**Product**
A micro servo motor of the 9 g hobby class. It turns a horn to the angle that a radio receiver commands.

**Who needs it and why**
Builders of 1/24 radio-controlled crawlers, who use it to shift the gearbox. It makes short moves, then holds against the shift fork. It must replace other servos of its class without changes to the vehicle.

**Volume**
- 200,000 a year

**Performance at 6 V**
- Stall torque 0.147 N m; continuous torque 0.049 N m
- Running speed 667 degrees/s without load
- Travel 90 degrees each side of neutral, with mechanical end stops beyond it
- Motor input at stall 4.5 W

**Size and mass**
- At most 17.5 mm below the mounting face and 14.5 mm above it
- At most 36 mm long over everything, lead excluded
- At most 10 g with lead and plug

**Must fit**
- Vehicle opening 23.5 x 12.7 mm
- Two 2 mm mounting screws at 28 mm pitch; output axis on their centre line, 8.4 mm from the nearer screw
- Class horns: 4.8 mm spline with 20 teeth, held by a 2 mm thread-forming screw, which is supplied. Horns are not.
- Receiver header: three 0.64 mm square pins at 2.54 mm pitch, plus in the middle, up to 75 mm from the servo
- Supply 4.8 to 6 V
- Pulse every 20 ms: 1.5 ms is neutral, 1.0 and 2.0 ms give 45 degrees each way, and wider limits reach full travel

**Environment**
- Dry use, in air from dry to damp
- No waterproofing and no routine maintenance

# The design

**A ratio caught between torque and speed**

The opening and the depth limit leave room for a motor of about 8 x 9.8 x 12 mm. A brushed one of that size gives 0.88 mN m at stall and 30,000 rpm free at 6 V, and draws 0.75 A stalled, which is the 4.5 W allowed. I count 0.9 efficiency for each gear stage. With four stages the torque needs a ratio of at least 0.147 / (0.00088 x 0.656) = 255. The speed, 667 degrees/s or 111 rpm, allows at most 30,000 / 111 = 270. So the ratio has to lie between 255 and 270.

Three stages would waste less, but each would need about 6.3:1. A nine-tooth pinion then wants a 57-tooth wheel, 11.4 mm across even at module 0.2. A body that passes the 12.7 mm opening has about 10.5 mm inside. Four stages it is: 9:46, 10:46, 10:33 and 7:23, together 255:1.

**Four stages over a standing motor**

Laid in a row, the four centre distances alone take 22 mm, and the motor and last wheel bring that to about 31 mm. The opening gives 23.5. I therefore stack the gears on two axes 5.6 mm apart. Gears 1 and 3 turn on a fixed pin in the middle of the body. Gear 2 turns loose on the shaft of the position sensor, and the output gear is fixed to the top of that shaft. The sensor thus reads the output itself, and play in the train does not enter its reading.

The motor stands upright, 5.45 mm from the pin, with its pinion up. Lying down it would need a right-angle mesh at the fastest stage, and 12 mm of can plus 2.5 mm of shaft would leave the sensor under 7 mm of length. Standing, it takes 8 mm of length, and the sensor hangs beside it under the same deck.

The wheels are 0.6, 1.0, 1.5 and 3.2 mm wide, with 0.3 mm between those that overlap. The first three fit under a flat roof at 21 mm. Only the last stage needs more height, so two merged round towers rise over it to 24.7 mm.

**What stall does to teeth, pin and shaft**

Tooth force grows from 0.88 / 0.89 = 1 N at the motor to 147 / 4.29 = 34 N at the output wheel. The module follows it, from 0.2 to 0.35.

- The motor pinion and gear 1 are nylon 6, which runs quietly and takes shock. Nylon swells about 0.7% in room air, so these moulds are cut that much small; otherwise the 0.03 mm of backlash in the first two stages would go.
- Gears 2 and 3 are nylon with 30% glass. It swells less, and their moulds are cut small by that lesser amount. I estimate 54 to 56 MPa at gear 2's tooth roots and 72 to 78 at gear 3's; plain nylon yields at 50 when damp, the filled grade breaks at 110.
- The output gear is acetal. I estimate 64 MPa against a yield of 65, which leaves no reserve. The same gear in steel, about 245 mm³, would weigh 1.9 g against 0.3 and break the mass limit.

The push between gear 3 and the output, along the line of action, is about 43 N. It bends the 1 mm pin to some 720 MPa if I treat the ends as free, so the pin is hardened bearing steel. About 31 N of it reaches the pin's upper end. A boss 0.5 mm high under the tower's roof gives that end 1.1 mm of seat, and 31 / (1.0 x 1.1) = 28 MPa. Without the boss the seat is 0.6 mm and the pressure about 50 MPa, above ABS's yield near 40.

The output gear's 4.8 mm journal runs in the tower with 0.06 mm of play. Tooth force and a 15 N push on a 10 mm horn put about 44 N on 4.8 x 1.5 mm, or 6 MPa. Below, the sensor's stainless shaft centres the gear. It enters with its full 1.4 mm round first, which takes the bending, and drives with a flat above that. The shaft's stress is still to be worked out.

A lug on the output gear meets two ribs under the tower's roof, 98 degrees each side of neutral. At stall they carry 147 / 3.73 = 39 N on 1.2 mm², about 32 MPa.

**Three case mouldings and one row of seats**

At 200,000 a year the case parts and gears are injection moulded. The case is ABS, split at the mounting face and 5 mm above the base. The middle part places the three axes: the motor's nose, the sensor's bush and the gear pin all sit in its deck. Those seats, and the bores of the gears, need ground core pins good to 0.01 mm either way. The long walls have 0.5 degrees of draft, so the case is widest at the lower seam, 23.2 x 12.0 mm. Under the motor the cover's end slopes in by 0.9 mm over its lowest 4 mm, so that the body can tilt into the opening past its lead.

Two lips centre the top case, four keys centre the bottom cover, and four 1.2 x 18 mm screws clamp all three parts from below. Their heads lie in corner notches, 0.2 mm inside the base. At the motor's end the screws stand 0.3 mm further in, so that their heads pass the opening too; that leaves 0.5 mm of wall between them and the motor. The ears belong to the top case, so most of a push on the horn goes from the tower to the vehicle without crossing a joint. They are 1.6 mm thick; a 15 N sideways push on the horn loads each screw with about 14 N, 2.5 mm from the body, which bends the ears to about 7 MPa.

**A board without inner wires**

The 0.8 mm FR4 board lies on the motor's rear face. The motor's two tags and the sensor's three long legs stand in its holes, so neither needs a wire. A controller times the pulse, reads the sensor and drives a four-switch bridge. After 1 s of drive without movement it is to fall back to a third, at 0.25² x 8 = 0.5 W in the windings.

The lead is three bonded 1.1 mm wires. They bend up from the board and leave through a notch in the cover's rim, where a 0.2 mm bead pinches them.

I buy the motor, potentiometer, pin, screws, lead ribbon, contacts and plug housing.

**Putting it together**

The lead is soldered to the board first. The pinion is pressed on with the motor shaft backed through its open rear bush. The pin goes into the deck from above; motor and potentiometer go in from below, the motor with glue, then the board, whose five joints are soldered from the open side. With the potentiometer centred, gears 1, 2 and 3 drop on greased, in that order; the output gear is then pressed on its shaft, with the board backed under the potentiometer's legs. Top case, cover and four screws close it. For repair, the same screws open the gear room, and the output gear has to be pulled off its shaft before the others come out.

**Verdicts**

- Stall torque: motor and ratio give 0.147 N m. That rests on my 0.9 a stage, with no reserve; if a sample gives less, the ratio can rise to 270 at most, and beyond that the motor must change. I estimate 56 MPa in gear 2. Plain nylon yields at 80 dry but at 50 damp, and would miss the target in damp air, so gear 2 is moulded in gear 3's filled nylon, which breaks at 110. It runs louder, and its wear on gears 1 and 3 and the sensor's shaft is to be tested. The output gear, at 64 of 65 MPa, is the limit in dry and damp air, and is to be tested. Fatigue from repeated stalls has to be calculated first; if it governs, the teeth must be wider. There is no clutch, so a horn forced from outside can strip the output gear. That stays open: the servo needs a clutch unless the vehicle already has a sprung linkage, which I have yet to ask the buyer.
- Continuous torque, 0.049 N m: a third of the stall stresses; motor temperature to be tested.
- Speed: 30,000 / 255 gives 706 degrees/s before gear drag; 667 to be tested.
- Travel: met, 90 degrees each way with stops at 98. Stops hit at speed are to be tested.
- Motor input: met, 6 V x 0.75 A = 4.5 W.
- Depth below and height above the mounting face: met, 15.8 and 12.9 mm without the horn and its screw. The screw's head alone brings the height to 14.6 mm or more; the buyer must say whether the 14.5 counts it.
- Length: met, 32.2 mm over the ears.
- Mass: about 9 g by estimate; to be weighed.
- Opening: the body fits, with 0.15 mm a side in length and 0.35 in width. It has to tilt in past its own lead, whose top lies 5 mm above the base. With a square end it would measure √(23.2² + 5²) = 23.7 mm and not pass. A body 0.9 mm shorter would pass, but would leave only 0.1 mm of wall between two screws and the motor, so the cover's end slopes instead. With 2 mm of plate above the lead, which I assume, the body measures √(22.3² + 7.1²) = 23.4 mm at the foot of the slope and √(23.2² + 3.1²) = 23.4 mm at its top; the fit is to be tested. A 3 mm plate would make it √(22.3² + 8.1²) = 23.7 mm, so the thickness needs confirming.
- Mounting screws: the pitch is met. A full 2 mm screw would have no play in 2.0 mm holes, so they are 2.2 mm, which leaves 0.1 mm a side; to be tested.
- Output position, spline and plug: met, 14 - 5.6 = 8.4 mm from the nearer screw, 4.8 mm with 20 teeth, and three sockets at 2.54 mm with plus in the middle.
- Lead: met, about 90 mm for a header up to 75 mm away.
- Supply and pulse: to be tested; the firmware is still to be written.
- Damp air: the nylon gears, plain and filled, are sized for ordinary room air; whether their backlash survives wetter air is to be tested. Plain nylon can swell about 0.7% again there, which would use up nearly all of the first stage's 0.03 mm, so the motor pinion and gear 1 need more backlash or a steadier plastic before release. Strength as above. Wear without new grease is to be tested.
- Volume: mouldable, but the bores need closer work than ordinary moulding. Not costed.

Free play at the horn is about 2 degrees by estimate. It comes from four plastic stages with running clearance; whether the shift fork allows it is a question for the buyer.

**What comes next**

Hold back the release of the production moulds until a sample with gears from trial moulds has passed the opening with its lead and held stall torque in damp air.

design.py (build123d, millimetres) builds the pieces and their assembly, and ends with product, the parts list, where each made piece names the folder of its shop programs. Its other words: bodies: what moves as one, the first standing still; joins: how the copies of a body hold; joints: a tree, each at 0 in the pose drawn; stops: copies that meet at the end of a range; couples: gears, screws, belts and cables; cables: drawn only; order: each copy with the way it comes from, and how far; show: about six seconds of the product at work; beside: lies by the product; yearly: how many are made in a year; spec: the ratings, loads, sizes and flows of such a product; drives: what moves each axis; tolerances: datums, sizes and fits that matter, by piece. Part 1 of 2:

FILE: design.py
"""Micro shift servo, 9 g class: brushed motor, four spur stages, potentiometer feedback."""
import math

from build123d import *


# Case
LENGTH, WIDTH = 23.2, 12.0  # at the cover's seam, where the case is widest
CORNER_R = 0.6
EDGE_R = 0.3
INSIDE_R = 0.25
WALL, LOWER_WALL, ROOF_T = 1.0, 1.1, 1.2  # LOWER_WALL: the sides below the gear deck
DRAFT = 0.5  # degrees, on the long walls
FEATURE_DRAFT = 1.0  # degrees, on towers, bosses and ledges
LEAD_IN_DRAFT = 5.0  # degrees, on lips, keys and the lead's notch
LEAD_IN, RIM_LEAD_IN = 0.2, 0.3  # chamfers at the mouth of seats, and of the cover
FIT = 0.05  # play a side between the case's parts
COVER_SEAM = 5.0
END_SLOPE, END_SLOPE_H = 0.9, 4.0  # the cover's end under the motor leans in, so that the body can tilt into the opening past its lead
TOP_SEAM = 15.8  # underside of the ears
DECK, DECK_T = 15.5, 1.2  # the gear deck
WELL, WELL_D = 15.3, 10.0  # floor of the first wheel's well in the deck, which gives the wheels their width
ROOF = 21.0
TOWER_TOP = 24.7
TOWER_D, LESSER_TOWER_D, TOWER_BLEND = 11.6, 6.0, 0.5
COLLAR_D, COLLAR_H = 6.3, 0.6
PIP_D, PIP_H = 2.2, 1.1
FIELD_X, FIELD_L, FIELD_W, FIELD_DEPTH = -7.2, 7.0, 10.0, 0.1  # label field
DIMPLE_X, DIMPLE_D, DIMPLE_DEPTH, DIMPLE_PIP_D = -6.7, 2.2, 0.3, 0.8
EAR_SPAN, EAR_T, EAR_R, EAR_EDGE_R = 32.2, 1.6, 1.2, 0.2
EAR_PITCH, EAR_HOLE, EAR_SLOT = 28.0, 2.2, 1.0  # 9 g servo mount, for 2 mm screws
SEAM_L = LENGTH - 2 * (TOP_SEAM - COVER_SEAM) * math.tan(math.radians(DRAFT))
SEAM_W = WIDTH - (LENGTH - SEAM_L)
DECK_UNDER = DECK - DECK_T
TOWER_CEILING = TOWER_TOP - WALL

# Case screws and their posts
SCREW_D, SCREW_L = 1.2, 18.0
SCREW_X, SCREW_Y = (-9.8, 10.1), 4.5  # further in at the motor's end, where the cover slopes
SCREW_CLEAR, SCREW_PILOT, PILOT_DEPTH = 1.3, 0.95, 3.9
HEAD_NOTCH_R, HEAD_NOTCH_H = 1.3, 1.2
POST_R, TOP_POST_R, POST_BLEND = 1.6, 1.45, 0.4
SCREWS = [(x, sy * SCREW_Y) for x in SCREW_X for sy in (-1, 1)]

# Gear train, 255 : 1. A stage is (module, centre distance, pinion, wheel), a gear (teeth, shift, tip diameter).
# Nylon's sizes hold after conditioning in room air. Backlash is 0.03;
# the contact ratio is 1.37, 1.43, 1.28 and 1.16, and still about 1 with all play and tolerance taken up
STAGE_1 = (0.2, 5.45, (9, 0.4, 2.34), (46, -0.7, 9.32))
AXES_APART = 5.6  # gear pin and output
STAGE_2 = (0.2, AXES_APART, (10, 0.4, 2.55), (46, -0.47, 9.44))
STAGE_3 = (0.25, AXES_APART, (10, 0.85, 3.3), (33, 0.15, 8.92))
STAGE_4 = (0.35, AXES_APART, (7, 0.65, 3.45), (23, 0.58, 9.14))
PRESSURE_ANGLE = 20
TOOTH_THINNING, ROOT_ROUND = 0.05, 0.35  # in modules: taken off each tooth, and the height of the round root
TIP_CLEARANCE, TOOTH_LEAD_IN = 0.05, 0.25
OUTPUT_X = 5.6
PIN_X = OUTPUT_X - AXES_APART
MOTOR_X = PIN_X - STAGE_1[1]
END_PLAY = 0.05  # at each thrust face, three to a stack
WHEEL_GAP, DECK_GAP = 0.3, 0.2  # between wheels that overlap, and under the first: more than they can float and tilt
FACE_1, FACE_2, FACE_3, FACE_4 = 0.6, 1.0, 1.5, 3.2  # wheels' widths
GEAR_1_Z = WELL + DECK_GAP
GEAR_2_Z = GEAR_1_Z + FACE_1 + WHEEL_GAP
GEAR_3_Z = GEAR_2_Z + FACE_2 + WHEEL_GAP
OUTPUT_Z = GEAR_3_Z + FACE_3 + WHEEL_GAP
JOURNAL_FIT, RUN_FIT, SLIP_FIT, PUSH_FIT = 0.06, 0.03, 0.02, 0.01  # play on the diameter
PRESS_FIT, LIGHT_PRESS = 0.02, 0.015  # tight on the diameter; the second for the gear pin and the flat of the sensor's shaft
SEAT_BAND, SEAT_POSITION = [-0.01, 0.01], 0.04  # tolerances of the bores and seats that ground core pins form
GATES, GATE_R, GATE_WELL_D, GATE_WELL_DEPTH = 3, 3.1, 0.9, 0.25  # wells that sink the gates' stubs
PIN_D, PIN_L, PIN_Z, PIN_ROOM = 1.0, 12.0, 12.6, 0.2  # pressed to the floor of its seat in the deck, with room over it
PIN_BOSS_H = 0.5  # under the lesser tower's roof, round the pin's upper end
PIN_BOSS_Z = TOWER_CEILING - PIN_BOSS_H
PINION_Z, PINION_CAP = 15.15, 0.5  # the motor's pinion is pressed on until its closed end meets the shaft

# Output gear
SPLINE_D, SPLINE_ROOT_D, SPLINE_TEETH = 4.8, 4.4, 20  # 9 g servo horn spline
SPLINE_FOOT, SPLINE_TOP, SPLINE_CHAMFER = 25.4, 28.7, 0.4
HORN_PILOT, HORN_PILOT_DEPTH = 1.6, 5.0  # for the 2 mm thread-forming screw
SHOULDER_D = 5.6
CORING_D, HUB_D, CORING_DEPTH = 5.4, 3.2, 1.9
SEAT_ROOM = 0.2  # beyond the step and the end of the sensor's shaft, which take no thrust
TRAVEL, OVERTRAVEL = 90, 8  # degrees to each side of neutral: commanded, and from there to the stop
LUG_ANGLE, LUG_R, LUG_GAP, STOP_ANGLE, STOP_GAP = 40, 4.55, 0.1, 25, 0.15

# Motor, flat-sided can
MOTOR_D, MOTOR_FLATS, MOTOR_L, MOTOR_CAP_L = 9.8, 8.0, 12.0, 1.5
MOTOR_NOSE_D, MOTOR_NOSE_H = 3.5, 0.7
MOTOR_SHAFT_D, MOTOR_SHAFT_OUT, MOTOR_SHAFT_FLAT, MOTOR_FLAT_L = 1.0, 2.5, 0.85, 1.2
ARMATURE_D, ARMATURE_L = 6.4, 6.0
MOTOR_TAG_Y, MOTOR_TAG_W, TAG_T, TAG_OUT = 3.4, 0.8, 0.25, 0.3  # TAG_OUT: how far tags and legs stand out of the board
MOTOR_ROOM = 0.15  # round the motor, in the cover
MOTOR_REAR = DECK_UNDER - MOTOR_L
PINION_L = DECK_UNDER + MOTOR_SHAFT_OUT + PINION_CAP - PINION_Z

# Potentiometer
POT_D, POT_W, POT_H, POT_BUSH_D, POT_BUSH_H = 8.2, 6.5, 3.2, 3.0, 0.9
POT_SHAFT_D, POT_FLAT, POT_FLOAT = 1.4, 1.1, 0.15  # POT_FLOAT: the shaft's end play each way, more than the output gear's
POT_ROUND_IN, POT_FLAT_L = 1.1, 1.8  # in the output gear: first the round, which takes the bending, then the flat
HOOK_Y, HOOK_W, HOOK_T, HOOK_BARB, HOOK_H = 4.3, 1.6, 0.6, 0.4, 0.6
LEG_X, LEG_PITCH, LEG_W, LEG_TIP_W = OUTPUT_X + 0.9, 2.2, 1.0, 0.5

# Inside of the case
LIP_T, LIP_L, LIP_H, LIP_FIT = 0.9, 4.0, 0.7, 0.03
RIB_T, RIB_PROUD, KEY_H = 1.0, 1.2, 0.9
POST_RIB_X = 8.4
GRIP_RIB_X, GRIP_RIB_T, GRIP_RIB_H, GRIP_RIB_LEAD_IN = 1.5, 1.2, 2.8, 0.5  # ribs on the potentiometer's flats
PARTITION_T, PARTITION_Z = 1.2, 8.0
PARTITION_X = MOTOR_X + (MOTOR_FLATS + PARTITION_T) / 2 + 3 * FIT
BOSS_D = 2.6
GEAR_REST_D, GEAR_REST_OPEN = 5.2, 0.8
BARB_ROOM = 0.15  # the deck is sunk under the potentiometer's barbs, so that they snap over
LEDGES_X, LEDGE_L, LEDGE_GAP = (-2.6, 4.6), 3.6, 0.1

# Control board: it lies on the motor's end and on the shoulders of the potentiometer's legs
BOARD_X, BOARD_L, BOARD_W, BOARD_T, BOARD_ROOM = 0.2, 18.8, 9.4, 0.8, 0.2
BOARD_PILOT_D = MOTOR_NOSE_D + 0.2
TAG_HOLE, LEG_HOLE, LEAD_HOLE = 1.0, 0.8, 0.6
LEAD_HOLE_X, LEAD_HOLE_PITCH = 8.5, 1.3
BOARD_Z = MOTOR_REAR - BOARD_T
MOTOR_HOLES = [(MOTOR_X, k * MOTOR_TAG_Y) for k in (1, -1)]
SENSOR_HOLES = [(LEG_X, k * LEG_PITCH) for k in (1, 0, -1)]
LEAD_HOLES = [(LEAD_HOLE_X, k * LEAD_HOLE_PITCH) for k in (1, 0, -1)]

# Lead and plug (JR / Dupont, three sockets at 2.54 for 0.64 square pins)
LEAD_D = 1.1
LEAD_NOTCH_Z = COVER_SEAM - LEAD_D
LEAD_Z = LEAD_NOTCH_Z + LEAD_D / 2
LEAD_BEND_R = 3 * LEAD_D  # down to the board
LEAD_NOTCH_W = 3 * LEAD_D + 0.1
PINCH_R, PINCH_H = 0.3, 0.2  # bead across the notch that grips the insulation
LEAD_PATH = [(18, 0, 3.3, 0, -15, 0), (32, 0, 1.0, -4, -4, 0), (45, -1.5, 0.7, -8, 0, 0), (67, -4.8, 0.7, -9, 0, 0), (88, -8.2, 1.5, -7, 7, 22)]  # x, y, z, heading, climb, roll
PLUG_L, PLUG_W, PLUG_T, PLUG_PITCH = 14.0, 7.6, 2.6, 2.54
GRIP_L, GRIP_W, GRIP_STEP = 5.3, 8.0, 0.4  # the step is on the side away from the latches
CHANNEL_W, CHANNEL_DEPTH = 2.2, 0.1
CAVITY_W, CAVITY_H, CAVITY_L, PIN_ENTRY = 1.9, 1.7, 13.2, 1.0
LATCH_ROOT, LATCH_TIP, LATCH_W, LATCH_TOOTH, WINDOW_END = 6.0, 8.6, 1.3, 0.5, 10.6
CONTACT_W, CONTACT_H, CONTACT_T = 1.7, 1.6, 0.2
CRIMP_X, CRIMP_L = 1.8, 1.6
PLUG_AT, PLUG_HEADING, PLUG_CLIMB, PLUG_ROLL = (98.7, -8.6, 4.2), 15, 3, 50

HORN_SCREW_D, HORN_SCREW_L = 2.0, 5.0
HORN_SCREW_AT, HORN_SCREW_HEADING = (54.4, -29.4), 36

UP = (Align.CENTER, Align.CENTER, Align.MIN)
DOWN = (Align.CENTER, Align.CENTER, Align.MAX)


def level(z):
    """A sketch plane at height z that looks up."""
    return Plane.XY.offset(z)


def level_down(z):
    """A sketch plane at height z that looks down, for shapes that are symmetric about y = 0."""
    return Plane((0, 0, z), x_dir=(1, 0, 0), z_dir=(0, 0, -1))


def extrude_drafted(builder, amount, angle, mode=Mode.ADD, end_radius=0.0):
    """Extrudes the builder's last sketch, with walls that lean in by the angle and, if asked, a rounded far end."""
    plane = builder.pending_face_planes[0]
    for prism in extrude(amount=amount, mode=Mode.PRIVATE).solids():
        walls = [face for face in prism.faces() if abs(face.normal_at().dot(plane.z_dir)) < 0.5]
        prism = prism.draft(walls, plane, angle)
        if end_radius:
            prism = prism.fillet(end_radius, prism.faces().sort_by(Axis(plane.origin, plane.z_dir))[-1].edges())
        add(prism, mode=mode)


def polar(radius, degrees):
    return radius * math.cos(math.radians(degrees)), radius * math.sin(math.radians(degrees))


GATE_PLACES = [polar(GATE_R, 360 * k / GATES) for k in range(GATES)]


def ratio(stage):
    _, _, pinion, wheel = stage
    return wheel[0] / pinion[0]


def gear_outline(module, centres, gear, mate, first_tooth):
    """Involute spur teeth with round roots that clear the mate's tips; one tooth is centred on the angle first_tooth."""
    teeth, shift, tip_d = gear
    alpha = math.radians(PRESSURE_ANGLE)
    base_r = module * teeth / 2 * math.cos(alpha)
    tip_r = tip_d / 2
    root_r = centres - mate[2] / 2 - TIP_CLEARANCE
    foot_r = root_r + ROOT_ROUND * module
    start_r = max(base_r, foot_r)
    half_at_base = (math.pi / 2 + 2 * shift * math.tan(alpha) - TOOTH_THINNING) / teeth + math.tan(alpha) - alpha

    def half_angle(radius):
        roll = math.acos(min(base_r / radius, 1))
        return math.degrees(half_at_base - math.tan(roll) + roll)

    radii = [start_r + (tip_r - start_r) * share for share in (0, 0.15, 0.4, 0.7, 1)]
    pitch, foot = 360 / teeth, half_angle(start_r)
    with BuildSketch() as outline:
        with BuildLine():
            for k in range(teeth):
                mid = first_tooth + k * pitch
                for side in (-1, 1):
                    Spline([polar(r, mid + side * half_angle(r)) for r in radii])
                    if start_r > foot_r:
                        Line(polar(foot_r, mid + side * foot), polar(start_r, mid + side * foot))
                ThreePointArc(polar(tip_r, mid - half_angle(tip_r)), polar(tip_r, mid), polar(tip_r, mid + half_angle(tip_r)))
                ThreePointArc(polar(foot_r, mid + foot), polar(root_r, mid + pitch / 2), polar(foot_r, mid + pitch - foot))
        make_face()
    return outline.sketch


def pinion_outline(stage, mate_at):
    """The stage's pinion, with a tooth toward its wheel."""
    module, centres, pinion, wheel = stage
    return gear_outline(module, centres, pinion, wheel, mate_at)


def wheel_outline(stage, mate_at):
    """The stage's wheel, with a gap toward its pinion."""
    module, centres, pinion, wheel = stage
    return gear_outline(module, centres, wheel, pinion, mate_at + 180 / wheel[0])


def sector(inner_r, outer_r, start, end):
    with BuildSketch() as face:
        with BuildLine():
            inner = CenterArc((0, 0), inner_r, start, end - start)
            outer = CenterArc((0, 0), outer_r, start, end - start)
            Line(inner @ 0, outer @ 0)
            Line(inner @ 1, outer @ 1)
        make_face()
    return face.sketch


def room_outline(length, width, post_r=POST_R, wall=WALL, inset=0.0):
    """The room inside a case part of that outside size, between the four screw posts."""
    with BuildSketch() as room:
        Rectangle(length - 2 * (wall + inset), width - 2 * (wall + inset))
        with Locations(*SCREWS):
            Circle(post_r + inset, mode=Mode.SUBTRACT)
        fillet(room.vertices(), POST_BLEND - inset)
    return room.sketch


def lip_outline(play=0.0, inward=0.0):
    """The two lips on the middle case's end walls, which enter the top case under its ears."""
    with BuildSketch() as lips:
        with GridLocations(SEAM_L - 2 * WALL + LIP_T + play - inward, 0, 2, 1):
            Rectangle(LIP_T + play + inward, LIP_L + 2 * play)
    return lips.sketch


def tower_outline(inset=0.0):
    """The two round towers, blended where they meet."""
    main_r, lesser_r, centres = TOWER_D / 2 - inset, LESSER_TOWER_D / 2 - inset, OUTPUT_X - PIN_X
    to_main, to_lesser = main_r + TOWER_BLEND, lesser_r + TOWER_BLEND
    along = (to_lesser ** 2 - to_main ** 2 + centres ** 2) / (2 * centres)
    blend, main, lesser = Vector(PIN_X + along, math.sqrt(to_lesser ** 2 - along ** 2)), Vector(OUTPUT_X, 0), Vector(PIN_X, 0)
    on_main, on_lesser = main + (blend - main) * (main_r / to_main), lesser + (blend - lesser) * (lesser_r / to_lesser)
    with BuildSketch() as towers:
        with BuildLine():
            crease = RadiusArc(on_main, on_lesser, TOWER_BLEND)
            mirror(crease, about=Plane.XZ)
            ThreePointArc(on_main, (OUTPUT_X + main_r, 0), (on_main.X, -on_main.Y))
            ThreePointArc(on_lesser, (PIN_X - lesser_r, 0), (on_lesser.X, -on_lesser.Y))
        make_face()
    return towers.sketch


def motor_outline(play=0.0):
    with BuildSketch() as can:
        Circle(MOTOR_D / 2 + play)
        Rectangle(MOTOR_FLATS + 2 * play, 2 * MOTOR_D, mode=Mode.INTERSECT)
    return can.sketch


def flatted_outline(diameter, across, under=0.0):
    """A shaft's D section, its flat toward +x."""
    with BuildSketch() as section:
        Circle((diameter - under) / 2)
        with Locations((across - (diameter + under) / 2, 0)):
            Rectangle(diameter, 2 * diameter, align=(Align.MIN, Align.CENTER), mode=Mode.SUBTRACT)
    return section.sketch


def make_top_case():
    with BuildPart() as case:
        with BuildSketch(level(TOP_SEAM)):
            RectangleRounded(SEAM_L, SEAM_W, CORNER_R)
        extrude_drafted(case, ROOF - TOP_SEAM, DRAFT)
        fillet(case.edges().group_by(Axis.Z)[-1], EDGE_R)

        # Ears
        with BuildSketch(level(TOP_SEAM)):
            RectangleRounded(EAR_SPAN, SEAM_W, EAR_R)
            with GridLocations(EAR_PITCH, 0, 2, 1):
                Circle(EAR_HOLE / 2, mode=Mode.SUBTRACT)
            with GridLocations(EAR_SPAN, 0, 2, 1):
                Rectangle(EAR_SPAN - EAR_PITCH, EAR_SLOT, mode=Mode.SUBTRACT)
        extrude_drafted(case, EAR_T, DRAFT, end_radius=EAR_EDGE_R)

        # Gear towers, with the output's collar and the pip over the gear pin
        with BuildSketch(level(ROOF - 2 * EDGE_R)):
            add(tower_outline())
        extrude_drafted(case, TOWER_TOP - ROOF + 2 * EDGE_R, FEATURE_DRAFT)
        fillet(case.edges().group_by(Axis.Z)[-1], EDGE_R)
        for x, diameter, height in ((OUTPUT_X, COLLAR_D, COLLAR_H), (PIN_X, PIP_D, PIP_H)):
            with BuildSketch(level(TOWER_TOP)):
                with Locations((x, 0)):
                    Circle(diameter / 2)
            extrude_drafted(case, height, FEATURE_DRAFT)
            fillet(case.edges().group_by(Axis.Z)[-1], EDGE_R / 2)

        # Label field and its round mark
        with BuildSketch(level_down(ROOF)):
            with Locations((FIELD_X, 0)):
                RectangleRounded(FIELD_L, FIELD_W, EDGE_R)
        extrude_drafted(case, FIELD_DEPTH, LEAD_IN_DRAFT, Mode.SUBTRACT)
        with Locations((DIMPLE_X, 0, ROOF - DIMPLE_DEPTH)):
            Cone(DIMPLE_D / 2 - DIMPLE_DEPTH, DIMPLE_D / 2 + FIELD_DEPTH, DIMPLE_DEPTH, align=UP, mode=Mode.SUBTRACT)
            Cone(DIMPLE_PIP_D / 2, DIMPLE_PIP_D / 4, DIMPLE_DEPTH / 2, align=UP)

        # Gear room
        with BuildSketch(level(TOP_SEAM)):
            add(room_outline(SEAM_L, SEAM_W, TOP_POST_R))
        extrude_drafted(case, ROOF - ROOF_T - TOP_SEAM, DRAFT, Mode.SUBTRACT, INSIDE_R)
        with BuildSketch(level(OUTPUT_Z)):
            add(tower_outline(WALL))
        extrude_drafted(case, TOWER_CEILING - OUTPUT_Z, DRAFT, Mode.SUBTRACT)
        with BuildSketch(level(TOP_SEAM)):
            add(lip_outline(LIP_FIT, inward=WALL))
        extrude_drafted(case, LIP_H + 2 * FIT, LEAD_IN_DRAFT, Mode.SUBTRACT)
        with Locations((DIMPLE_X, 0, ROOF - ROOF_T)):
            Cone(DIMPLE_D / 2, DIMPLE_D / 2 + DIMPLE_DEPTH, DIMPLE_DEPTH, align=DOWN)

        # The two stops that the output gear's lug meets
        stop_from, stop_z = TRAVEL + OVERTRAVEL + LUG_ANGLE / 2, OUTPUT_Z + FACE_4 + STOP_GAP
        with BuildSketch(level(stop_z)):
            with Locations((OUTPUT_X, 0)):
                for start in (stop_from, -stop_from - STOP_ANGLE):
                    add(sector(SHOULDER_D / 2 + LUG_GAP, (TOWER_D - WALL) / 2, start, start + STOP_ANGLE))
        extrude(amount=TOWER_CEILING - stop_z)

        # Boss that carries the gear pin's upper end and takes gear 3's thrust
        with BuildSketch(level_down(TOWER_CEILING)):
            with Locations((PIN_X, 0)):
                Circle(BOSS_D / 2)
        extrude_drafted(case, PIN_BOSS_H, FEATURE_DRAFT)

        # Output bearing, seat of the gear pin and the screws' pilot holes
        for x, diameter, foot, top, mouth in ((OUTPUT_X, SPLINE_D + JOURNAL_FIT, TOWER_CEILING, TOWER_TOP + COLLAR_H, LEAD_IN / 2),
                                              (PIN_X, PIN_D + PUSH_FIT, PIN_BOSS_Z, PIN_Z + PIN_L + PIN_ROOM, LEAD_IN)):
            with Locations((x, 0, foot)):
                Cylinder(diameter / 2, top - foot, align=UP, mode=Mode.SUBTRACT)
                Cone(diameter / 2 + mouth, diameter / 2, mouth, align=UP, mode=Mode.SUBTRACT)
        with Locations(*[(x, y, TOP_SEAM) for x, y in SCREWS]):
            Cylinder(SCREW_PILOT / 2, PILOT_DEPTH, align=UP, mode=Mode.SUBTRACT)
            Cone(SCREW_PILOT / 2 + LEAD_IN, SCREW_PILOT / 2, LEAD_IN, align=UP, mode=Mode.SUBTRACT)
    return case.part


def side_rib_outline():
    """Four ribs on the long walls, at the cover's seam: beside the partition, and against the screw posts at the lead's end."""
    with BuildSketch() as ribs:
        for x, thickness in ((PARTITION_X, PARTITION_T), (POST_RIB_X, 2 * RIB_T)):
            with Locations(*[(x, s * (WIDTH / 2 - LOWER_WALL)) for s in (-1, 1)]):
                Rectangle(thickness, 2 * RIB_PROUD)
    return ribs.sketch


def motor_rib_outline():
    """The rib from the middle of the end wall to the motor's flat."""
    wall_x, flat_x = (WALL - LENGTH) / 2, MOTOR_X - MOTOR_FLATS / 2 - FIT
    with BuildSketch() as rib:
        with Locations((wall_x, 0)):
            Rectangle(flat_x - wall_x, RIB_T, align=(Align.MIN, Align.CENTER))
    return rib.sketch


def make_middle_case():
    with BuildPart() as case:
        with BuildSketch(level(COVER_SEAM)):
            RectangleRounded(LENGTH, WIDTH, CORNER_R + (LENGTH - SEAM_L) / 2)
        extrude_drafted(case, TOP_SEAM - COVER_SEAM, DRAFT)

        # Sunk gear deck with its well, and the lips that centre the top case
        with BuildSketch(level_down(TOP_SEAM)):
            add(room_outline(SEAM_L, SEAM_W, TOP_POST_R))
        extrude_drafted(case, TOP_SEAM - DECK, FEATURE_DRAFT, Mode.SUBTRACT)
        with BuildSketch(level_down(TOP_SEAM)):
            with Locations((PIN_X, 0)):
                Circle(WELL_D / 2)
            add(room_outline(SEAM_L, SEAM_W, TOP_POST_R), mode=Mode.INTERSECT)
        extrude_drafted(case, TOP_SEAM - WELL, FEATURE_DRAFT, Mode.SUBTRACT)
        with BuildSketch(level(TOP_SEAM)):
            add(lip_outline())
        extrude_drafted(case, LIP_H, LEAD_IN_DRAFT)

        # Room under the deck, and the motor's pocket
        depth = DECK_UNDER - COVER_SEAM
        with BuildSketch(level(COVER_SEAM)):
            add(room_outline(LENGTH, WIDTH, wall=LOWER_WALL))
            add([side_rib_outline(), motor_rib_outline()], mode=Mode.SUBTRACT)
        extrude_drafted(case, depth, DRAFT, Mode.SUBTRACT)
        with BuildSketch(level_down(DECK_UNDER)):
            with Locations((PARTITION_X, 0)):
                Rectangle(PARTITION_T, SEAM_W - WALL)
        extrude_drafted(case, DECK_UNDER - PARTITION_Z, DRAFT)
        with BuildSketch(level_down(DECK_UNDER)):
            with Locations((PIN_X, 0)):
                Circle(BOSS_D / 2)
        extrude_drafted(case, DECK_UNDER - PIN_Z + WALL, FEATURE_DRAFT)
        with BuildSketch(level(COVER_SEAM)):
            with Locations((MOTOR_X, 0)):
                add(motor_outline(FIT + depth * math.tan(math.radians(DRAFT))))
        extrude_drafted(case, depth, DRAFT, Mode.SUBTRACT)

        # Four ribs that grip the potentiometer's flats, so that it cannot turn or rock
        face_y, wall_y, foot = (POT_W - PRESS_FIT) / 2, (SEAM_W - WALL) / 2, DECK_UNDER - GRIP_RIB_H
        for x in (OUTPUT_X - GRIP_RIB_X, OUTPUT_X + GRIP_RIB_X):
            with BuildSketch(Plane.YZ.offset(x)):
                Polygon((face_y, DECK_UNDER), (face_y, foot + GRIP_RIB_LEAD_IN), (face_y + GRIP_RIB_LEAD_IN, foot), (wall_y, foot), (wall_y, DECK_UNDER), align=None)
                mirror(about=Plane.YZ)
            extrude(amount=GRIP_RIB_T / 2, both=True)

        # Keys: the side ribs' ends, cut to the cover's walls and posts
        with BuildSketch(level_down(COVER_SEAM)):
            add(room_outline(LENGTH, WIDTH, wall=LOWER_WALL, inset=FIT))
            add(side_rib_outline(), mode=Mode.INTERSECT)
        extrude_drafted(case, KEY_H, LEAD_IN_DRAFT)

        # Rests of gears 1 and 2; the second is open toward gear 1, and takes the output's thrust
        with Locations((PIN_X, 0, WELL)):
            Cylinder(BOSS_D / 2, DECK_GAP - END_PLAY, align=UP)
        with BuildSketch(level(DECK)):
            with Locations((OUTPUT_X, 0)):
                Circle(GEAR_REST_D / 2)
                Circle(POT_BUSH_D / 2 + 2 * FIT, mode=Mode.SUBTRACT)
            with Locations((OUTPUT_X - GEAR_REST_OPEN, 0)):
                Rectangle(GEAR_REST_D, 2 * GEAR_REST_D, align=(Align.MAX, Align.CENTER), mode=Mode.SUBTRACT)
        extrude_drafted(case, GEAR_2_Z - END_PLAY - DECK, FEATURE_DRAFT)

        # Seats of the motor's nose, the sensor's bush and the gear pin
        for x, diameter in ((MOTOR_X, MOTOR_NOSE_D + SLIP_FIT), (OUTPUT_X, POT_BUSH_D - PRESS_FIT)):
            with Locations((x, 0, DECK_UNDER)):
                Cylinder(diameter / 2, DECK_T, align=UP, mode=Mode.SUBTRACT)
                Cone(diameter / 2 + LEAD_IN, diameter / 2, LEAD_IN, align=UP, mode=Mode.SUBTRACT)
        with Locations((PIN_X, 0, GEAR_1_Z - END_PLAY)):
            CounterSinkHole((PIN_D - LIGHT_PRESS) / 2, PIN_D / 2 + LEAD_IN, GEAR_1_Z - END_PLAY - PIN_Z, 90)

        # Windows for the sensor's hooks with the lands of their barbs, and the screws' holes
        window = HOOK_T + HOOK_BARB + 2 * FIT
        with Locations(*[(OUTPUT_X, s * (HOOK_Y + FIT - window / 2), DECK_UNDER) for s in (-1, 1)]):
            Box(HOOK_W + 2 * FIT, window, DECK_T, align=UP, mode=Mode.SUBTRACT)
        with Locations(*[(OUTPUT_X, s * HOOK_Y, DECK) for s in (-1, 1)]):
            Box(HOOK_W + 2 * FIT, 2 * (HOOK_BARB + 2 * FIT), BARB_ROOM, align=DOWN, mode=Mode.SUBTRACT)
        half = (TOP_SEAM - COVER_SEAM) / 2
        mouth_r = SCREW_CLEAR / 2 + half * math.tan(math.radians(DRAFT))
        with Locations(*[(x, y, COVER_SEAM + half) for x, y in SCREWS]):
            Cone(SCREW_CLEAR / 2, mouth_r, half, align=UP, mode=Mode.SUBTRACT)
            Cone(mouth_r, SCREW_CLEAR / 2, half, align=DOWN, mode=Mode.SUBTRACT)
    return case.part


def lead_notch_outline(z):
    """The notch in the cover's rim, seen along x, from its floor up to z."""
    flare = (z - LEAD_NOTCH_Z) * math.tan(math.radians(LEAD_IN_DRAFT))
    half = LEAD_NOTCH_W / 2
    with BuildSketch() as notch:
        Polygon((-half, LEAD_NOTCH_Z), (half, LEAD_NOTCH_Z), (half + flare, z), (-half - flare, z), align=None)
    return notch.sketch


def head_notch_outline(grow=0.0):
    """The four corners that are cut away round the screws' heads."""
    radius, reach = HEAD_NOTCH_R + grow, 2 * HEAD_NOTCH_R
    with BuildSketch() as corners:
        with Locations(*[(x + math.copysign(reach / 2, x), y + math.copysign(reach / 2, y)) for x, y in SCREWS]):
            RectangleRounded(reach + 2 * radius, reach + 2 * radius, radius)
    return corners.sketch


def make_bottom_cover():
    with BuildPart() as cover:
        with BuildSketch(level_down(COVER_SEAM)):
            RectangleRounded(LENGTH, WIDTH, CORNER_R + (LENGTH - SEAM_L) / 2)
        extrude_drafted(cover, COVER_SEAM, DRAFT)
        fillet(cover.edges().group_by(Axis.Z)[0], EDGE_R)

        # Room, with a lead-in at its rim, a relief for the motor and walls round the heads' notches
        with BuildSketch(level_down(COVER_SEAM)):
            add(room_outline(LENGTH, WIDTH, wall=LOWER_WALL))
        extrude_drafted(cover, COVER_SEAM - WALL, DRAFT, Mode.SUBTRACT, INSIDE_R)
        with BuildSketch(level_down(COVER_SEAM)):
            add(room_outline(LENGTH, WIDTH, wall=LOWER_WALL, inset=-RIM_LEAD_IN))
        extrude_drafted(cover, RIM_LEAD_IN + FIT, 45, Mode.SUBTRACT)
        with BuildSketch(level_down(COVER_SEAM)):
            with Locations((MOTOR_X, 0)):
                add(motor_outline(MOTOR_ROOM))
        extrude_drafted(cover, COVER_SEAM - HEAD_NOTCH_H - WALL, DRAFT, Mode.SUBTRACT)
        with BuildSketch(level(WALL)):
            add(head_notch_outline(WALL))
            Rectangle(LENGTH - WALL, WIDTH - WALL, mode=Mode.INTERSECT)
        extrude_drafted(cover, HEAD_NOTCH_H, FEATURE_DRAFT)

        # Backing inside the sloped end, which keeps its wall at full thickness
        end_x = -LENGTH / 2
        with BuildSketch(Plane.XZ):
            Polygon((end_x + WALL, WALL / 2), (end_x + WALL + END_SLOPE, WALL / 2), (end_x + WALL, END_SLOPE_H), align=None)
        extrude(amount=(WIDTH - WALL) / 2, both=True)

        # Notches at the corners, with a flat seat for each screw's head
        with BuildSketch():
            add(head_notch_outline())
        extrude_drafted(cover, HEAD_NOTCH_H, FEATURE_DRAFT, Mode.SUBTRACT)

        # Rib that steadies the motor's rear and, with the keys, places the cover along its length
        with BuildSketch(level(WALL)):
            add(motor_rib_outline())
        extrude_drafted(cover, COVER_SEAM - KEY_H / 2 - WALL, DRAFT, end_radius=RIM_LEAD_IN)

        # Ledges that back the board, and through it the motor and the potentiometer
        with BuildSketch(level(WALL)):
            with Locations(*[(x, 0) for x in LEDGES_X]):
                Rectangle(RIB_T, LEDGE_L)
        extrude_drafted(cover, BOARD_Z - LEDGE_GAP - WALL, FEATURE_DRAFT)

        # Notch that pinches the lead, and the screws' holes
        with BuildSketch(Plane.YZ.offset(LENGTH / 2 - 2 * WALL)):
            add(lead_notch_outline(COVER_SEAM))
        extrude(amount=3 * WALL, mode=Mode.SUBTRACT)
        with BuildSketch(Plane.XZ):  # ramp under the lead's bend
            with Locations((LENGTH / 2 - LOWER_WALL, LEAD_NOTCH_Z)):
                Polygon((-RIM_LEAD_IN, 0), (-RIM_LEAD_IN, -RIM_LEAD_IN - LEAD_IN), (RIM_LEAD_IN + LEAD_IN, 0), align=None)
        extrude(amount=LEAD_NOTCH_W / 2, both=True, mode=Mode.SUBTRACT)
        with Locations(((LENGTH - WALL) / 2, 0, LEAD_NOTCH_Z + PINCH_H - PINCH_R)):
            Cylinder(PINCH_R, LEAD_NOTCH_W + WALL, rotation=(90, 0, 0))
        with Locations(*SCREWS):
            Cylinder(SCREW_CLEAR / 2, COVER_SEAM, align=UP, mode=Mode.SUBTRACT)
        # Slope of the end under the motor
        with BuildSketch(Plane.XZ):
            Polygon((end_x, END_SLOPE_H), (end_x, -END_SLOPE_H), (end_x + 2 * END_SLOPE, -END_SLOPE_H), align=None)
        extrude(amount=WIDTH, both=True, mode=Mode.SUBTRACT)
    return cover.part


def compound_gear(wheel, face, pinion, height, bore):
    with BuildPart() as gear:
        extrude(wheel, amount=face, dir=(0, 0, 1))
        extrude(pinion, amount=height, dir=(0, 0, 1))
        tip_r = max(math.hypot(corner.X, corner.Y) for corner in pinion.vertices())
        with BuildSketch(Plane.XZ):  # lead-in on the pinion's teeth, above the mesh
            Polygon((tip_r - 2 * TOOTH_LEAD_IN, height + TOOTH_LEAD_IN), (tip_r + TOOTH_LEAD_IN, height - 2 * TOOTH_LEAD_IN), (tip_r + TOOTH_LEAD_IN, height + TOOTH_LEAD_IN), align=None)
        revolve(axis=Axis.Z, mode=Mode.SUBTRACT)
        Cylinder(bore / 2, height, align=UP, mode=Mode.SUBTRACT)
        Cone(bore / 2 + LEAD_IN, bore / 2, LEAD_IN, align=UP, mode=Mode.SUBTRACT)
        with Locations(*GATE_PLACES):
            Cylinder(GATE_WELL_D / 2, GATE_WELL_DEPTH, align=UP, mode=Mode.SUBTRACT)
    return gear.part


def make_first_gear():
    return compound_gear(wheel_outline(STAGE_1, 180), FACE_1, pinion_outline(STAGE_2, 0), GEAR_3_Z - END_PLAY - GEAR_1_Z, PIN_D + RUN_FIT)


def make_second_gear():
    return compound_gear(wheel_outline(STAGE_2, 180), FACE_2, pinion_outline(STAGE_3, 180), OUTPUT_Z - END_PLAY - GEAR_2_Z, POT_SHAFT_D + RUN_FIT)


def make_third_gear():
    return compound_gear(wheel_outline(STAGE_3, 0), FACE_3, pinion_outline(STAGE_4, 0), PIN_BOSS_Z - END_PLAY - GEAR_3_Z, PIN_D + RUN_FIT)


def make_output_gear():
    shoulder_top, lug_top = TOWER_CEILING - END_PLAY - OUTPUT_Z, TOWER_CEILING - LUG_GAP - OUTPUT_Z
    spline_foot, top = SPLINE_FOOT - OUTPUT_Z, SPLINE_TOP - OUTPUT_Z
    with BuildPart() as gear:
        # Wheel, stop lug, thrust shoulder, journal and the spline's blank
        extrude(wheel_outline(STAGE_4, 180), amount=FACE_4, dir=(0, 0, 1))
        with BuildSketch(level(FACE_4)):
            add(sector(SPLINE_D / 2, LUG_R, -LUG_ANGLE / 2, LUG_ANGLE / 2))
        extrude(amount=lug_top - FACE_4)
        Cylinder(SHOULDER_D / 2, shoulder_top, align=UP)
        Cylinder(SPLINE_D / 2, top, align=UP)
        chamfer(gear.edges().group_by(Axis.Z)[-1], SPLINE_CHAMFER)

        # Spline's grooves
        depth, pitch = (SPLINE_D - SPLINE_ROOT_D) / 2, math.pi * SPLINE_D / SPLINE_TEETH
        with BuildSketch(level(spline_foot)):
            with PolarLocations(SPLINE_ROOT_D / 2, SPLINE_TEETH):
                Polygon((0, -pitch / 12), (1.25 * depth, -0.42 * pitch), (1.25 * depth, 0.42 * pitch), (0, pitch / 12), align=None)
        extrude(amount=top - spline_foot, mode=Mode.SUBTRACT)

        # Coring under the wheel with the gates' ring well, seat of the sensor's shaft and the horn screw's pilot
        with BuildSketch():
            Circle(CORING_D / 2)
            Circle(HUB_D / 2, mode=Mode.SUBTRACT)
        extrude_drafted(gear, CORING_DEPTH, FEATURE_DRAFT, Mode.SUBTRACT, INSIDE_R)
        with BuildSketch():
            Circle(GATE_R + GATE_WELL_D / 2)
            Circle(GATE_R - GATE_WELL_D, mode=Mode.SUBTRACT)
        extrude(amount=GATE_WELL_DEPTH, mode=Mode.SUBTRACT)
        extrude(flatted_outline(POT_SHAFT_D, POT_FLAT, LIGHT_PRESS), amount=POT_ROUND_IN + POT_FLAT_L + SEAT_ROOM, dir=(0, 0, 1), mode=Mode.SUBTRACT)
        Cylinder(POT_SHAFT_D / 2, POT_ROUND_IN + SEAT_ROOM, align=UP, mode=Mode.SUBTRACT)
        Cone(POT_SHAFT_D / 2 + LEAD_IN, POT_SHAFT_D / 2, LEAD_IN, align=UP, mode=Mode.SUBTRACT)
        with Locations((0, 0, top)):
            CounterSinkHole(HORN_PILOT / 2, HORN_PILOT / 2 + LEAD_IN, HORN_PILOT_DEPTH, 90)
    return gear.part


def make_motor_pinion():
    """Closed at its top, where it is gated; the shaft's flat drives it."""
    bore_r, depth = (MOTOR_SHAFT_D - PRESS_FIT) / 2, PINION_L - PINION_CAP
    with BuildPart() as pinion:
        extrude(pinion_outline(STAGE_1, 0), amount=PINION_L, dir=(0, 0, 1))
        extrude(flatted_outline(MOTOR_SHAFT_D, MOTOR_SHAFT_FLAT, PRESS_FIT), amount=depth, dir=(0, 0, 1), mode=Mode.SUBTRACT)
        Cylinder(bore_r, depth - MOTOR_FLAT_L + 2 * FIT, align=UP, mode=Mode.SUBTRACT)
        Cone(bore_r + FIT, bore_r, LEAD_IN, align=UP, mode=Mode.SUBTRACT)
    return pinion.part


def board_outline(inset=0.0):
    """Its corners are cut away to clear the walls round the screws' heads."""
    with BuildSketch() as outline:
        with Locations((BOARD_X, 0)):
            Rectangle(BOARD_L - 2 * inset, BOARD_W - 2 * inset)
        with Locations(*SCREWS):
            Circle(HEAD_NOTCH_R + WALL + BOARD_ROOM + inset, mode=Mode.SUBTRACT)
    return outline.sketch


def make_control_board():
    with BuildPart() as board:
        extrude(board_outline(), amount=BOARD_T, dir=(0, 0, 1))
        for places, diameter in (([(MOTOR_X, 0)], BOARD_PILOT_D), (MOTOR_HOLES, TAG_HOLE), (SENSOR_HOLES, LEG_HOLE), (LEAD_HOLES, LEAD_HOLE)):
            with Locations(*places):
                Cylinder(diameter / 2, BOARD_T, align=UP, mode=Mode.SUBTRACT)
    return board.part


# Bought parts

def make_motor_can():
    """Steel can with its two magnets and front bush; the front face lies on z = 0."""
    length = MOTOR_L - MOTOR_CAP_L
    with BuildPart() as can:
        extrude(motor_outline(), amount=length, dir=(0, 0, -1))
        fillet(can.edges().group_by(Axis.Z)[-1], EDGE_R)
        Cylinder(MOTOR_NOSE_D / 2, MOTOR_NOSE_H, align=UP)
        chamfer(can.edges().group_by(Axis.Z)[-1], LEAD_IN / 2)
        with Locations((0, 0, -0.5)):
            Cylinder(ARMATURE_D / 2 + 0.2, length, align=DOWN, mode=Mode.SUBTRACT)
        Cylinder((MOTOR_SHAFT_D + SLIP_FIT) / 2, 2 * length, mode=Mode.SUBTRACT)
    return can.part


def make_motor_end_cap():
    """Brush holder with the two solder tags and the rear bush, which is open so that the shaft can be backed."""
    with BuildPart() as cap:
        with BuildSketch(level(-MOTOR_L)):
            add(motor_outline())
        extrude(amount=MOTOR_CAP_L)
        chamfer(cap.edges().group_by(Axis.Z)[0], LEAD_IN)
        with Locations((0, 0, -MOTOR_L)):
            Cylinder(MOTOR_NOSE_D / 2, MOTOR_NOSE_H, align=DOWN)
        chamfer(cap.edges().group_by(Axis.Z)[0], LEAD_IN)
        with Locations((0, 0, -MOTOR_L)):
            Cylinder((MOTOR_SHAFT_D + SLIP_FIT) / 2, 2 * MOTOR_CAP_L, mode=Mode.SUBTRACT)
            with GridLocations(0, 2 * MOTOR_TAG_Y, 1, 2):
                Box(MOTOR_TAG_W, TAG_T, BOARD_T + TAG_OUT, align=DOWN)
    return cap.part


def make_motor_rotor():
    """Flatted shaft with the three-pole armature, its windings and the commutator."""
    stack_top, flat_from = -1.8, MOTOR_SHAFT_OUT - MOTOR_FLAT_L
    with BuildPart() as rotor:
        with Locations((0, 0, flat_from)):
            Cylinder(MOTOR_SHAFT_D / 2, flat_from + MOTOR_L + MOTOR_NOSE_H, align=DOWN)
        with BuildSketch(level(flat_from)):
            add(flatted_outline(MOTOR_SHAFT_D, MOTOR_SHAFT_FLAT))
        extrude(amount=MOTOR_FLAT_L)
        chamfer(rotor.edges().group_by(Axis.Z)[-1], LEAD_IN / 2)
        with BuildSketch(level(stack_top)):
            for pole in range(3):
                add(sector(ARMATURE_D / 2 - 0.5, ARMATURE_D / 2, 120 * pole - 48, 120 * pole + 48))
            with PolarLocations(1.5, 3):
                Rectangle(2.6, 0.9)
        extrude(amount=-ARMATURE_L)
        with Locations((0, 0, stack_top - ARMATURE_L / 2)):
            Cylinder(1.0, ARMATURE_L + 2.4)
            with PolarLocations(1.7, 3):
                Box(1.5, 2.2, ARMATURE_L + 1.4)
        with Locations((0, 0, -MOTOR_L + MOTOR_CAP_L + END_PLAY)):
            Cylinder(0.9, 2.0, align=UP)
    return rotor.part


def make_potentiometer_body():
    """Its face lies on z = 0, against the deck; two hooks snap through the deck, and three long legs stand in the board."""
    with BuildPart() as body:
        with BuildSketch():
            Circle(POT_D / 2)
            Rectangle(POT_D, POT_W, align=(Align.CENTER, Align.CENTER), mode=Mode.INTERSECT)
            with Locations((POT_D / 4, 0)):
                RectangleRounded(POT_D / 2, POT_W - 1, 0.8)
        extrude(amount=-POT_H)
        Cylinder(POT_BUSH_D / 2, POT_BUSH_H, align=UP)
        chamfer(body.edges().group_by(Axis.Z)[-1], LEAD_IN / 2)
        inner, catch = HOOK_Y - HOOK_T, DECK_T + SLIP_FIT
        with BuildSketch(Plane.YZ) as hooks:
            Polygon((POT_W / 2 - 0.5, -POT_H), (HOOK_Y, -POT_H), (HOOK_Y, catch), (HOOK_Y + HOOK_BARB, catch), (HOOK_Y - 0.1, catch + HOOK_H),
                    (inner, catch + HOOK_H), (inner, HOOK_T - POT_H), (POT_W / 2 - 0.5, HOOK_T - POT_H), align=None)
            mirror(about=Plane.YZ)
        extrude(hooks.sketch, amount=HOOK_W / 2, both=True)
        with Locations((LEG_X - OUTPUT_X, 0, -POT_H)):
            with GridLocations(0, LEG_PITCH, 1, 3):
                Box(TAG_T, LEG_W, MOTOR_L - POT_H, align=DOWN)
                Box(TAG_T, LEG_TIP_W, MOTOR_L - POT_H + BOARD_T + TAG_OUT, align=DOWN)
        with Locations((0, 0, -POT_H / 2)):
            Cylinder(POT_W / 2 - 0.5, POT_H / 2, mode=Mode.SUBTRACT)  # room of the track and wiper
        Cylinder((POT_SHAFT_D + SLIP_FIT) / 2, 3 * POT_H, mode=Mode.SUBTRACT)
    return body.part


def make_potentiometer_shaft():
    """Shaft with the wiper's disc; its flatted end carries the output gear."""
    flat_from = OUTPUT_Z + POT_ROUND_IN - DECK_UNDER
    with BuildPart() as shaft:
        with Locations((0, 0, -POT_H)):
            Cylinder(POT_SHAFT_D / 2, POT_H + flat_from, align=UP)
        with BuildSketch(level(flat_from)):
            add(flatted_outline(POT_SHAFT_D, POT_FLAT))
        extrude(amount=POT_FLAT_L)
        chamfer(shaft.edges().group_by(Axis.Z)[-1], LEAD_IN)
        with Locations((0, 0, -POT_H / 2)):
            Cylinder(POT_W / 2 - 0.8, POT_H / 2 - 2 * POT_FLOAT)
    return shaft.part


def make_gear_pin():
    with BuildPart() as pin:
        Cylinder(PIN_D / 2, PIN_L, align=UP)
        chamfer(pin.edges().filter_by(GeomType.CIRCLE), PIN_D / 10)
    return pin.part


def tapping_screw(d, length):
    """Pan-head thread-forming screw with a cross recess; the head bears on z = 0."""
    head_r, head_h = 0.95 * d, 0.83 * d
    with BuildPart() as screw:
        with BuildSketch(Plane.XZ):
            with BuildLine():
                Polyline((head_r, 0.5 * head_h), (head_r, 0), (d / 2, 0), (d / 2, 0.8 * d - length), (0.1 * d, -length), (0, -length), (0, head_h), (0.55 * head_r, head_h))
                RadiusArc((0.55 * head_r, head_h), (head_r, 0.5 * head_h), 0.55 * head_r)
            make_face()
        revolve(axis=Axis.Z)
        for plane in (Plane.XZ, Plane.YZ):
            with BuildSketch(plane):
                Polygon((-0.55 * d, head_h), (-0.15 * d, 0.2 * head_h), (0.15 * d, 0.2 * head_h), (0.55 * d, head_h), align=None)
            extrude(amount=0.12 * d, both=True, mode=Mode.SUBTRACT)
    return screw.part


def make_case_screw():
    return tapping_screw(SCREW_D, SCREW_L)


def make_horn_screw():
    return tapping_screw(HORN_SCREW_D, HORN_SCREW_L)


def make_plug_housing():
    """The wires enter at x = 0; the latches lie in the face toward +z."""
    along = (Align.MIN, Align.CENTER, Align.CENTER)
    in_roof = (Align.MIN, Align.CENTER, Align.MIN)
    with BuildPart() as plug:
        Box(PLUG_L, PLUG_W, PLUG_T, align=along)
        chamfer(plug.edges(), 0.1)
        with Locations((0, 0, -GRIP_STEP / 2)):
            Box(GRIP_L, GRIP_W, PLUG_T + GRIP_STEP, align=along)
        chamfer(plug.edges().filter_by(Axis.X).group_by(SortBy.LENGTH)[0], LEAD_IN)
        with Locations((0, 0, PLUG_T / 2 - CHANNEL_DEPTH)):
            Box(LATCH_ROOT, CHANNEL_W, CHANNEL_DEPTH, align=in_roof, mode=Mode.SUBTRACT)
        with GridLocations(0, PLUG_PITCH, 1, 3):
            Box(CAVITY_L, CAVITY_W, CAVITY_H, align=along, mode=Mode.SUBTRACT)
            Box(PLUG_L, PIN_ENTRY, PIN_ENTRY, align=along, mode=Mode.SUBTRACT)
            with Locations((LATCH_ROOT, 0, 0)):
                Box(WINDOW_END - LATCH_ROOT, CAVITY_W, PLUG_T, align=in_roof, mode=Mode.SUBTRACT)
        with Locations((LATCH_TIP, 0, CAVITY_H / 2)):
            Box(WINDOW_END - LATCH_TIP, 2 * PLUG_PITCH, PLUG_T, align=in_roof, mode=Mode.SUBTRACT)
        with BuildSketch(Plane((PLUG_L, 0, 0), x_dir=(0, 1, 0), z_dir=(-1, 0, 0))):
            with GridLocations(PLUG_PITCH, 0, 3, 1):
                Rectangle(CAVITY_H, CAVITY_H)
        extrude(amount=(CAVITY_H - PIN_ENTRY) / 2, taper=45, mode=Mode.SUBTRACT)
        for k in (-1, 0, 1):
            with BuildSketch(Plane.XZ.offset(k * PLUG_PITCH)):
                Polygon((LATCH_ROOT, CAVITY_H / 2), (LATCH_TIP - 1.2, CAVITY_H / 2), (LATCH_TIP, CAVITY_H / 2 - LATCH_TOOTH), (LATCH_TIP, PLUG_T / 2), (LATCH_ROOT, PLUG_T / 2), align=None)
            extrude(amount=LATCH_W / 2, both=True)
    return plug.part


def make_socket_contact():
    """Box for the square pin, and two crimps on a spine; drawn in the housing's coordinates."""
    along = (Align.MIN, Align.CENTER, Align.CENTER)
    box_from, box_l = LATCH_TIP + END_PLAY, CAVITY_L - LATCH_TIP - 2 * END_PLAY
    with BuildPart() as contact:
        with Locations((box_from, 0, 0)):
            Box(box_l, CONTACT_W, CONTACT_H, align=along)
        fillet(contact.edges().filter_by(Axis.X), CONTACT_T)
        with Locations((box_from, 0, 0)):
            Box(box_l, CONTACT_W - 2 * CONTACT_T, CONTACT_H - 2 * CONTACT_T, align=along, mode=Mode.SUBTRACT)
        with Locations((CRIMP_X, 0, (CONTACT_T - CONTACT_H) / 2)):
            Box(box_from - CRIMP_X, CONTACT_W / 2, CONTACT_T, align=along)
        for x, bore in ((CRIMP_X, LEAD_D), (CRIMP_X + 1.5 * CRIMP_L, LEAD_D / 2)):
            with BuildSketch(Plane.YZ.offset(x)):
                with Locations((0, (bore - LEAD_D) / 2 * 0.8)):
                    Circle(bore / 2 + CONTACT_T)
                    Circle(bore / 2, mode=Mode.SUBTRACT)
            extrude(amount=CRIMP_L)
    return contact.part



def posed(at, heading, climb, roll):
    return Pos(at) * Rot(0, 0, heading) * Rot(0, -climb, 0) * Rot(roll, 0, 0)


PLUG_PLACE = posed(PLUG_AT, PLUG_HEADING, PLUG_CLIMB, PLUG_ROLL)
HORN_SCREW_TILT = math.degrees(math.atan2(0.45 * HORN_SCREW_D, HORN_SCREW_L - 0.8 * HORN_SCREW_D))
HORN_SCREW_PLACE = (Pos(*HORN_SCREW_AT, 0.95 * HORN_SCREW_D * math.cos(math.radians(HORN_SCREW_TILT)))
                    * Rot(0, 0, HORN_SCREW_HEADING) * Rot(0, HORN_SCREW_TILT - 90, 0))


def lead_wire(k, colour):
    """One core of the ribbon, k pitches from the middle: up from its hole in the board, through the notch, to its contact."""
    ahead = [1, 0, 0]
    rise = math.acos(1 - (LEAD_Z - MOTOR_REAR) / LEAD_BEND_R)
    through = [["case", [LEAD_HOLE_X, k * LEAD_HOLE_PITCH, MOTOR_REAR], [math.cos(rise), 0, math.sin(rise)]],
               ["case", [LEAD_HOLE_X + LEAD_BEND_R * math.sin(rise), k * LEAD_D, LEAD_Z], ahead], ["case", [LENGTH / 2, k * LEAD_D, LEAD_Z], ahead]]
    for x, y, z, heading, climb, roll in LEAD_PATH:
        place = posed((x, y, z), heading, climb, roll)
        through.append(["case", list((place * Pos(0, k * LEAD_D, 0)).position), list(Plane(place).x_dir)])
    for x in (0, CRIMP_X + CRIMP_L):
        through.append(["case", list((PLUG_PLACE * Pos(x, k * PLUG_PITCH, 0)).position), list(Plane(PLUG_PLACE).x_dir)])
    return {"d": LEAD_D, "finish": f"{colour} plastic", "through": through}

if __name__ == "__main__":
    case_screw, contact = make_case_screw(), make_socket_contact()
    assembly = Compound(children=[
        Location((0, 0, 0)) * make_middle_case(),  # Middle case-1
        Location((0, 0, 0)) * make_top_case(),  # Top case-1
        Location((0, 0, 0)) * make_bottom_cover(),  # Bottom cover-1
        *[Location((x, y, HEAD_NOTCH_H), (180, 0, 0)) * case_screw for x, y in SCREWS],  # Case screw
        Location((MOTOR_X, 0, DECK_UNDER)) * make_motor_can(),  # Motor can-1
        Location((MOTOR_X, 0, DECK_UNDER)) * make_motor_end_cap(),  # Motor end cap-1
        Location((MOTOR_X, 0, DECK_UNDER)) * make_motor_rotor(),  # Motor rotor-1
        Location((MOTOR_X, 0, PINION_Z)) * make_motor_pinion(),  # Motor pinion-1
        Location((PIN_X, 0, PIN_Z)) * make_gear_pin(),  # Gear pin-1
        Location((PIN_X, 0, GEAR_1_Z)) * make_first_gear(),  # First gear-1
        Location((OUTPUT_X, 0, GEAR_2_Z)) * make_second_gear(),  # Second gear-1
        Location((PIN_X, 0, GEAR_3_Z)) * make_third_gear(),  # Third gear-1
        Location((OUTPUT_X, 0, OUTPUT_Z)) * make_output_gear(),  # Output gear-1
        Location((OUTPUT_X, 0, DECK_UNDER)) * make_potentiometer_body(),  # Potentiometer body-1
        Location((OUTPUT_X, 0, DECK_UNDER)) * make_potentiometer_shaft(),  # Potentiometer shaft-1
        Location((0, 0, BOARD_Z)) * make_control_board(),  # Control board-1
        PLUG_PLACE * make_plug_housing(),  # Plug housing-1
        *[PLUG_PLACE * Location((0, k * PLUG_PITCH, 0)) * contact for k in (1, 0, -1)],  # Socket contact
        HORN_SCREW_PLACE * make_horn_screw(),  # Horn screw-1
    ])

MOTOR = "brushed DC motor 8 x 9.8 x 12, D shaft 1, ring varistor, 6 V, 30000 rpm, 0.75 A and 0.88 mN m at stall"
POTENTIOMETER = "servo potentiometer 5k linear, 220 deg, stainless D shaft 1.4, long legs"

product = {
    "name": "Micro servo, 9 g class",
    "yearly": 200000,
    "pieces": {
        "Top case": {"folder": "top_case", "material": "ABS", "finish": "black plastic"},
        "Middle case": {"folder": "middle_case", "material": "ABS", "finish": "black plastic"},
        "Bottom cover": {"folder": "bottom_cover", "material": "ABS", "finish": "black plastic"},
        "First gear": {"folder": "first_gear", "material": "PA6", "finish": "white plastic"},
        "Second gear": {"folder": "second_gear", "material": "PA6-GF30", "finish": "white plastic"},
        "Third gear": {"folder": "third_gear", "material": "PA6-GF30", "finish": "white plastic"},
        "Output gear": {"folder": "output_gear", "material": "acetal (POM)", "finish": "white plastic"},
        "Motor pinion": {"folder": "motor_pinion", "material": "PA6", "finish": "white plastic"},
        "Control board": {"folder": "control_board", "material": "FR4", "finish": "green"},
        "Motor can": {"bought": MOTOR, "material": "steel", "finish": "nickel", "grams": 2.0},
        "Motor end cap": {"bought": MOTOR, "material": "PA6", "finish": "black plastic", "grams": 0.25},
        "Motor rotor": {"bought": MOTOR, "material": "steel", "finish": "copper", "grams": 0.95},
        "Potentiometer body": {"bought": POTENTIOMETER, "material": "PA6", "finish": "#2f9e5b plastic", "grams": 0.35},
        "Potentiometer shaft": {"bought": POTENTIOMETER, "material": "stainless steel 303", "finish": "steel", "grams": 0.2},
        "Gear pin": {"bought": "hardened and ground pin 1 x 12, 58 HRC", "material": "bearing steel 100Cr6", "finish": "steel", "grams": 0.07},
        "Case screw": {"bought": "TAPPING 1.2x18", "finish": "nickel"},
        "Horn screw": {"bought": "TAPPING 2x5", "finish": "nickel"},
        "Plug housing": {"bought": "servo plug housing, JR / Dupont, 3 ways at 2.54", "material": "PBT", "finish": "black plastic", "grams": 0.2},
        "Socket contact": {"bought": "crimp socket contact 2.54, 3 A, gold flashed", "material": "phosphor bronze", "finish": "gold", "grams": 0.07},
    },
    "bodies": {
        "case": ["Middle case-1"],
        "output": ["Output gear-1", "Potentiometer shaft-1"],
        "third gear": ["Third gear-1"],
        "second gear": ["Second gear-1"],
        "first gear": ["First gear-1"],
        "rotor": ["Motor rotor-1", "Motor pinion-1"],
    },
    "joins": [
        ["Motor can-1", "Middle case-1", "glue"],
        ["Gear pin-1", "Middle case-1", "press"],
        ["Potentiometer body-1", "Middle case-1", "press"],  # its bush in the deck, and its flats between four ribs
        ["Potentiometer body-1", "Middle case-1", "snap"],
        ["Control board-1", "Motor end cap-1", "solder"],  # the motor's two tags
        ["Control board-1", "Potentiometer body-1", "solder"],  # the three legs
        ["Motor pinion-1", "Motor rotor-1", "press"],
        ["Output gear-1", "Potentiometer shaft-1", "press"],  # the flat turns the wiper; gear 2 and the tower's roof take the thrust
        *[[f"Socket contact-{n}", "Plug housing-1", "snap"] for n in (1, 2, 3)],
    ],
    "joints": [
        {"name": "output", "type": "hinge", "on": "case", "moves": "output", "at": [OUTPUT_X, 0, TOWER_TOP], "axis": [0, 0, 1], "range": [-TRAVEL, TRAVEL]},
        {"name": "third gear", "type": "hinge", "on": "case", "moves": "third gear", "at": [PIN_X, 0, GEAR_3_Z], "axis": [0, 0, 1]},
        {"name": "second gear", "type": "hinge", "on": "case", "moves": "second gear", "at": [OUTPUT_X, 0, GEAR_2_Z], "axis": [0, 0, 1]},
        {"name": "first gear", "type": "hinge", "on": "case", "moves": "first gear", "at": [PIN_X, 0, GEAR_1_Z], "axis": [0, 0, 1]},
        {"name": "rotor", "type": "hinge", "on": "case", "moves": "rotor", "at": [MOTOR_X, 0, DECK_UNDER], "axis": [0, 0, 1]},
    ],
    "stops": [{"joint": "output", "at": way * (TRAVEL + OVERTRAVEL), "between": ["Output gear-1", "Top case-1"]} for way in (-1, 1)],
    "couples": [
        {"follows": "third gear", "drive": "output", "ratio": -ratio(STAGE_4), "between": ["Third gear-1", "Output gear-1"]},
        {"follows": "second gear", "drive": "third gear", "ratio": -ratio(STAGE_3), "between": ["Second gear-1", "Third gear-1"]},
        {"follows": "first gear", "drive": "second gear", "ratio": -ratio(STAGE_2), "between": ["First gear-1", "Second gear-1"]},
        {"follows": "rotor", "drive": "first gear", "ratio": -ratio(STAGE_1), "between": ["Motor pinion-1", "First gear-1"]},
    ],
    # At 6 V: 0.88 mN m x 255 x 0.9 a stage gives 0.15 N m at stall; 30000 rpm / 255 gives 60 degrees in 0.09 s.
    # Root stress at stall, on one tooth with the play taken up, pinion and wheel: 16 and 26 MPa, 42 and 54, 56 and 78, 72 and 64;
    # a third of that at rated torque. Nylon yields at 80 MPa dry and 50 damp, acetal at 65, and the filled nylon of gears 2 and 3 breaks at 110.
    "drives": [{"joint": "output", "by": ["Motor can-1", "Motor rotor-1"], "rated": 0.049, "peak": 0.147, "speed": 667}],
    # Rails: V+, 4.8 to 6 V from the receiver over the red and brown cores, 0.75 A at stall (plug 3 A, bridge 5 A);
    #        VDD, 0.6 V under V+ behind diode D1, 7 mA, for the controller U1 and the potentiometer.
    # Pulse: orange core, hole J1.1, to the controller. Motor: bridge Q1 to Q4, each gate on a pin of its own; its tags stand in the holes J2.
    # Potentiometer: its legs stand in the holes RV1; the wiper goes to the controller's ADC. It has no brake, fan or stop button.
    # After 1 s of drive without movement the controller falls back to a third of full drive: the rated torque, at 0.5 W.
    "cables": [
        lead_wire(1, "#ff9a1f"), lead_wire(0, "#e8412c"), lead_wire(-1, "#6b4a42"),
    ],
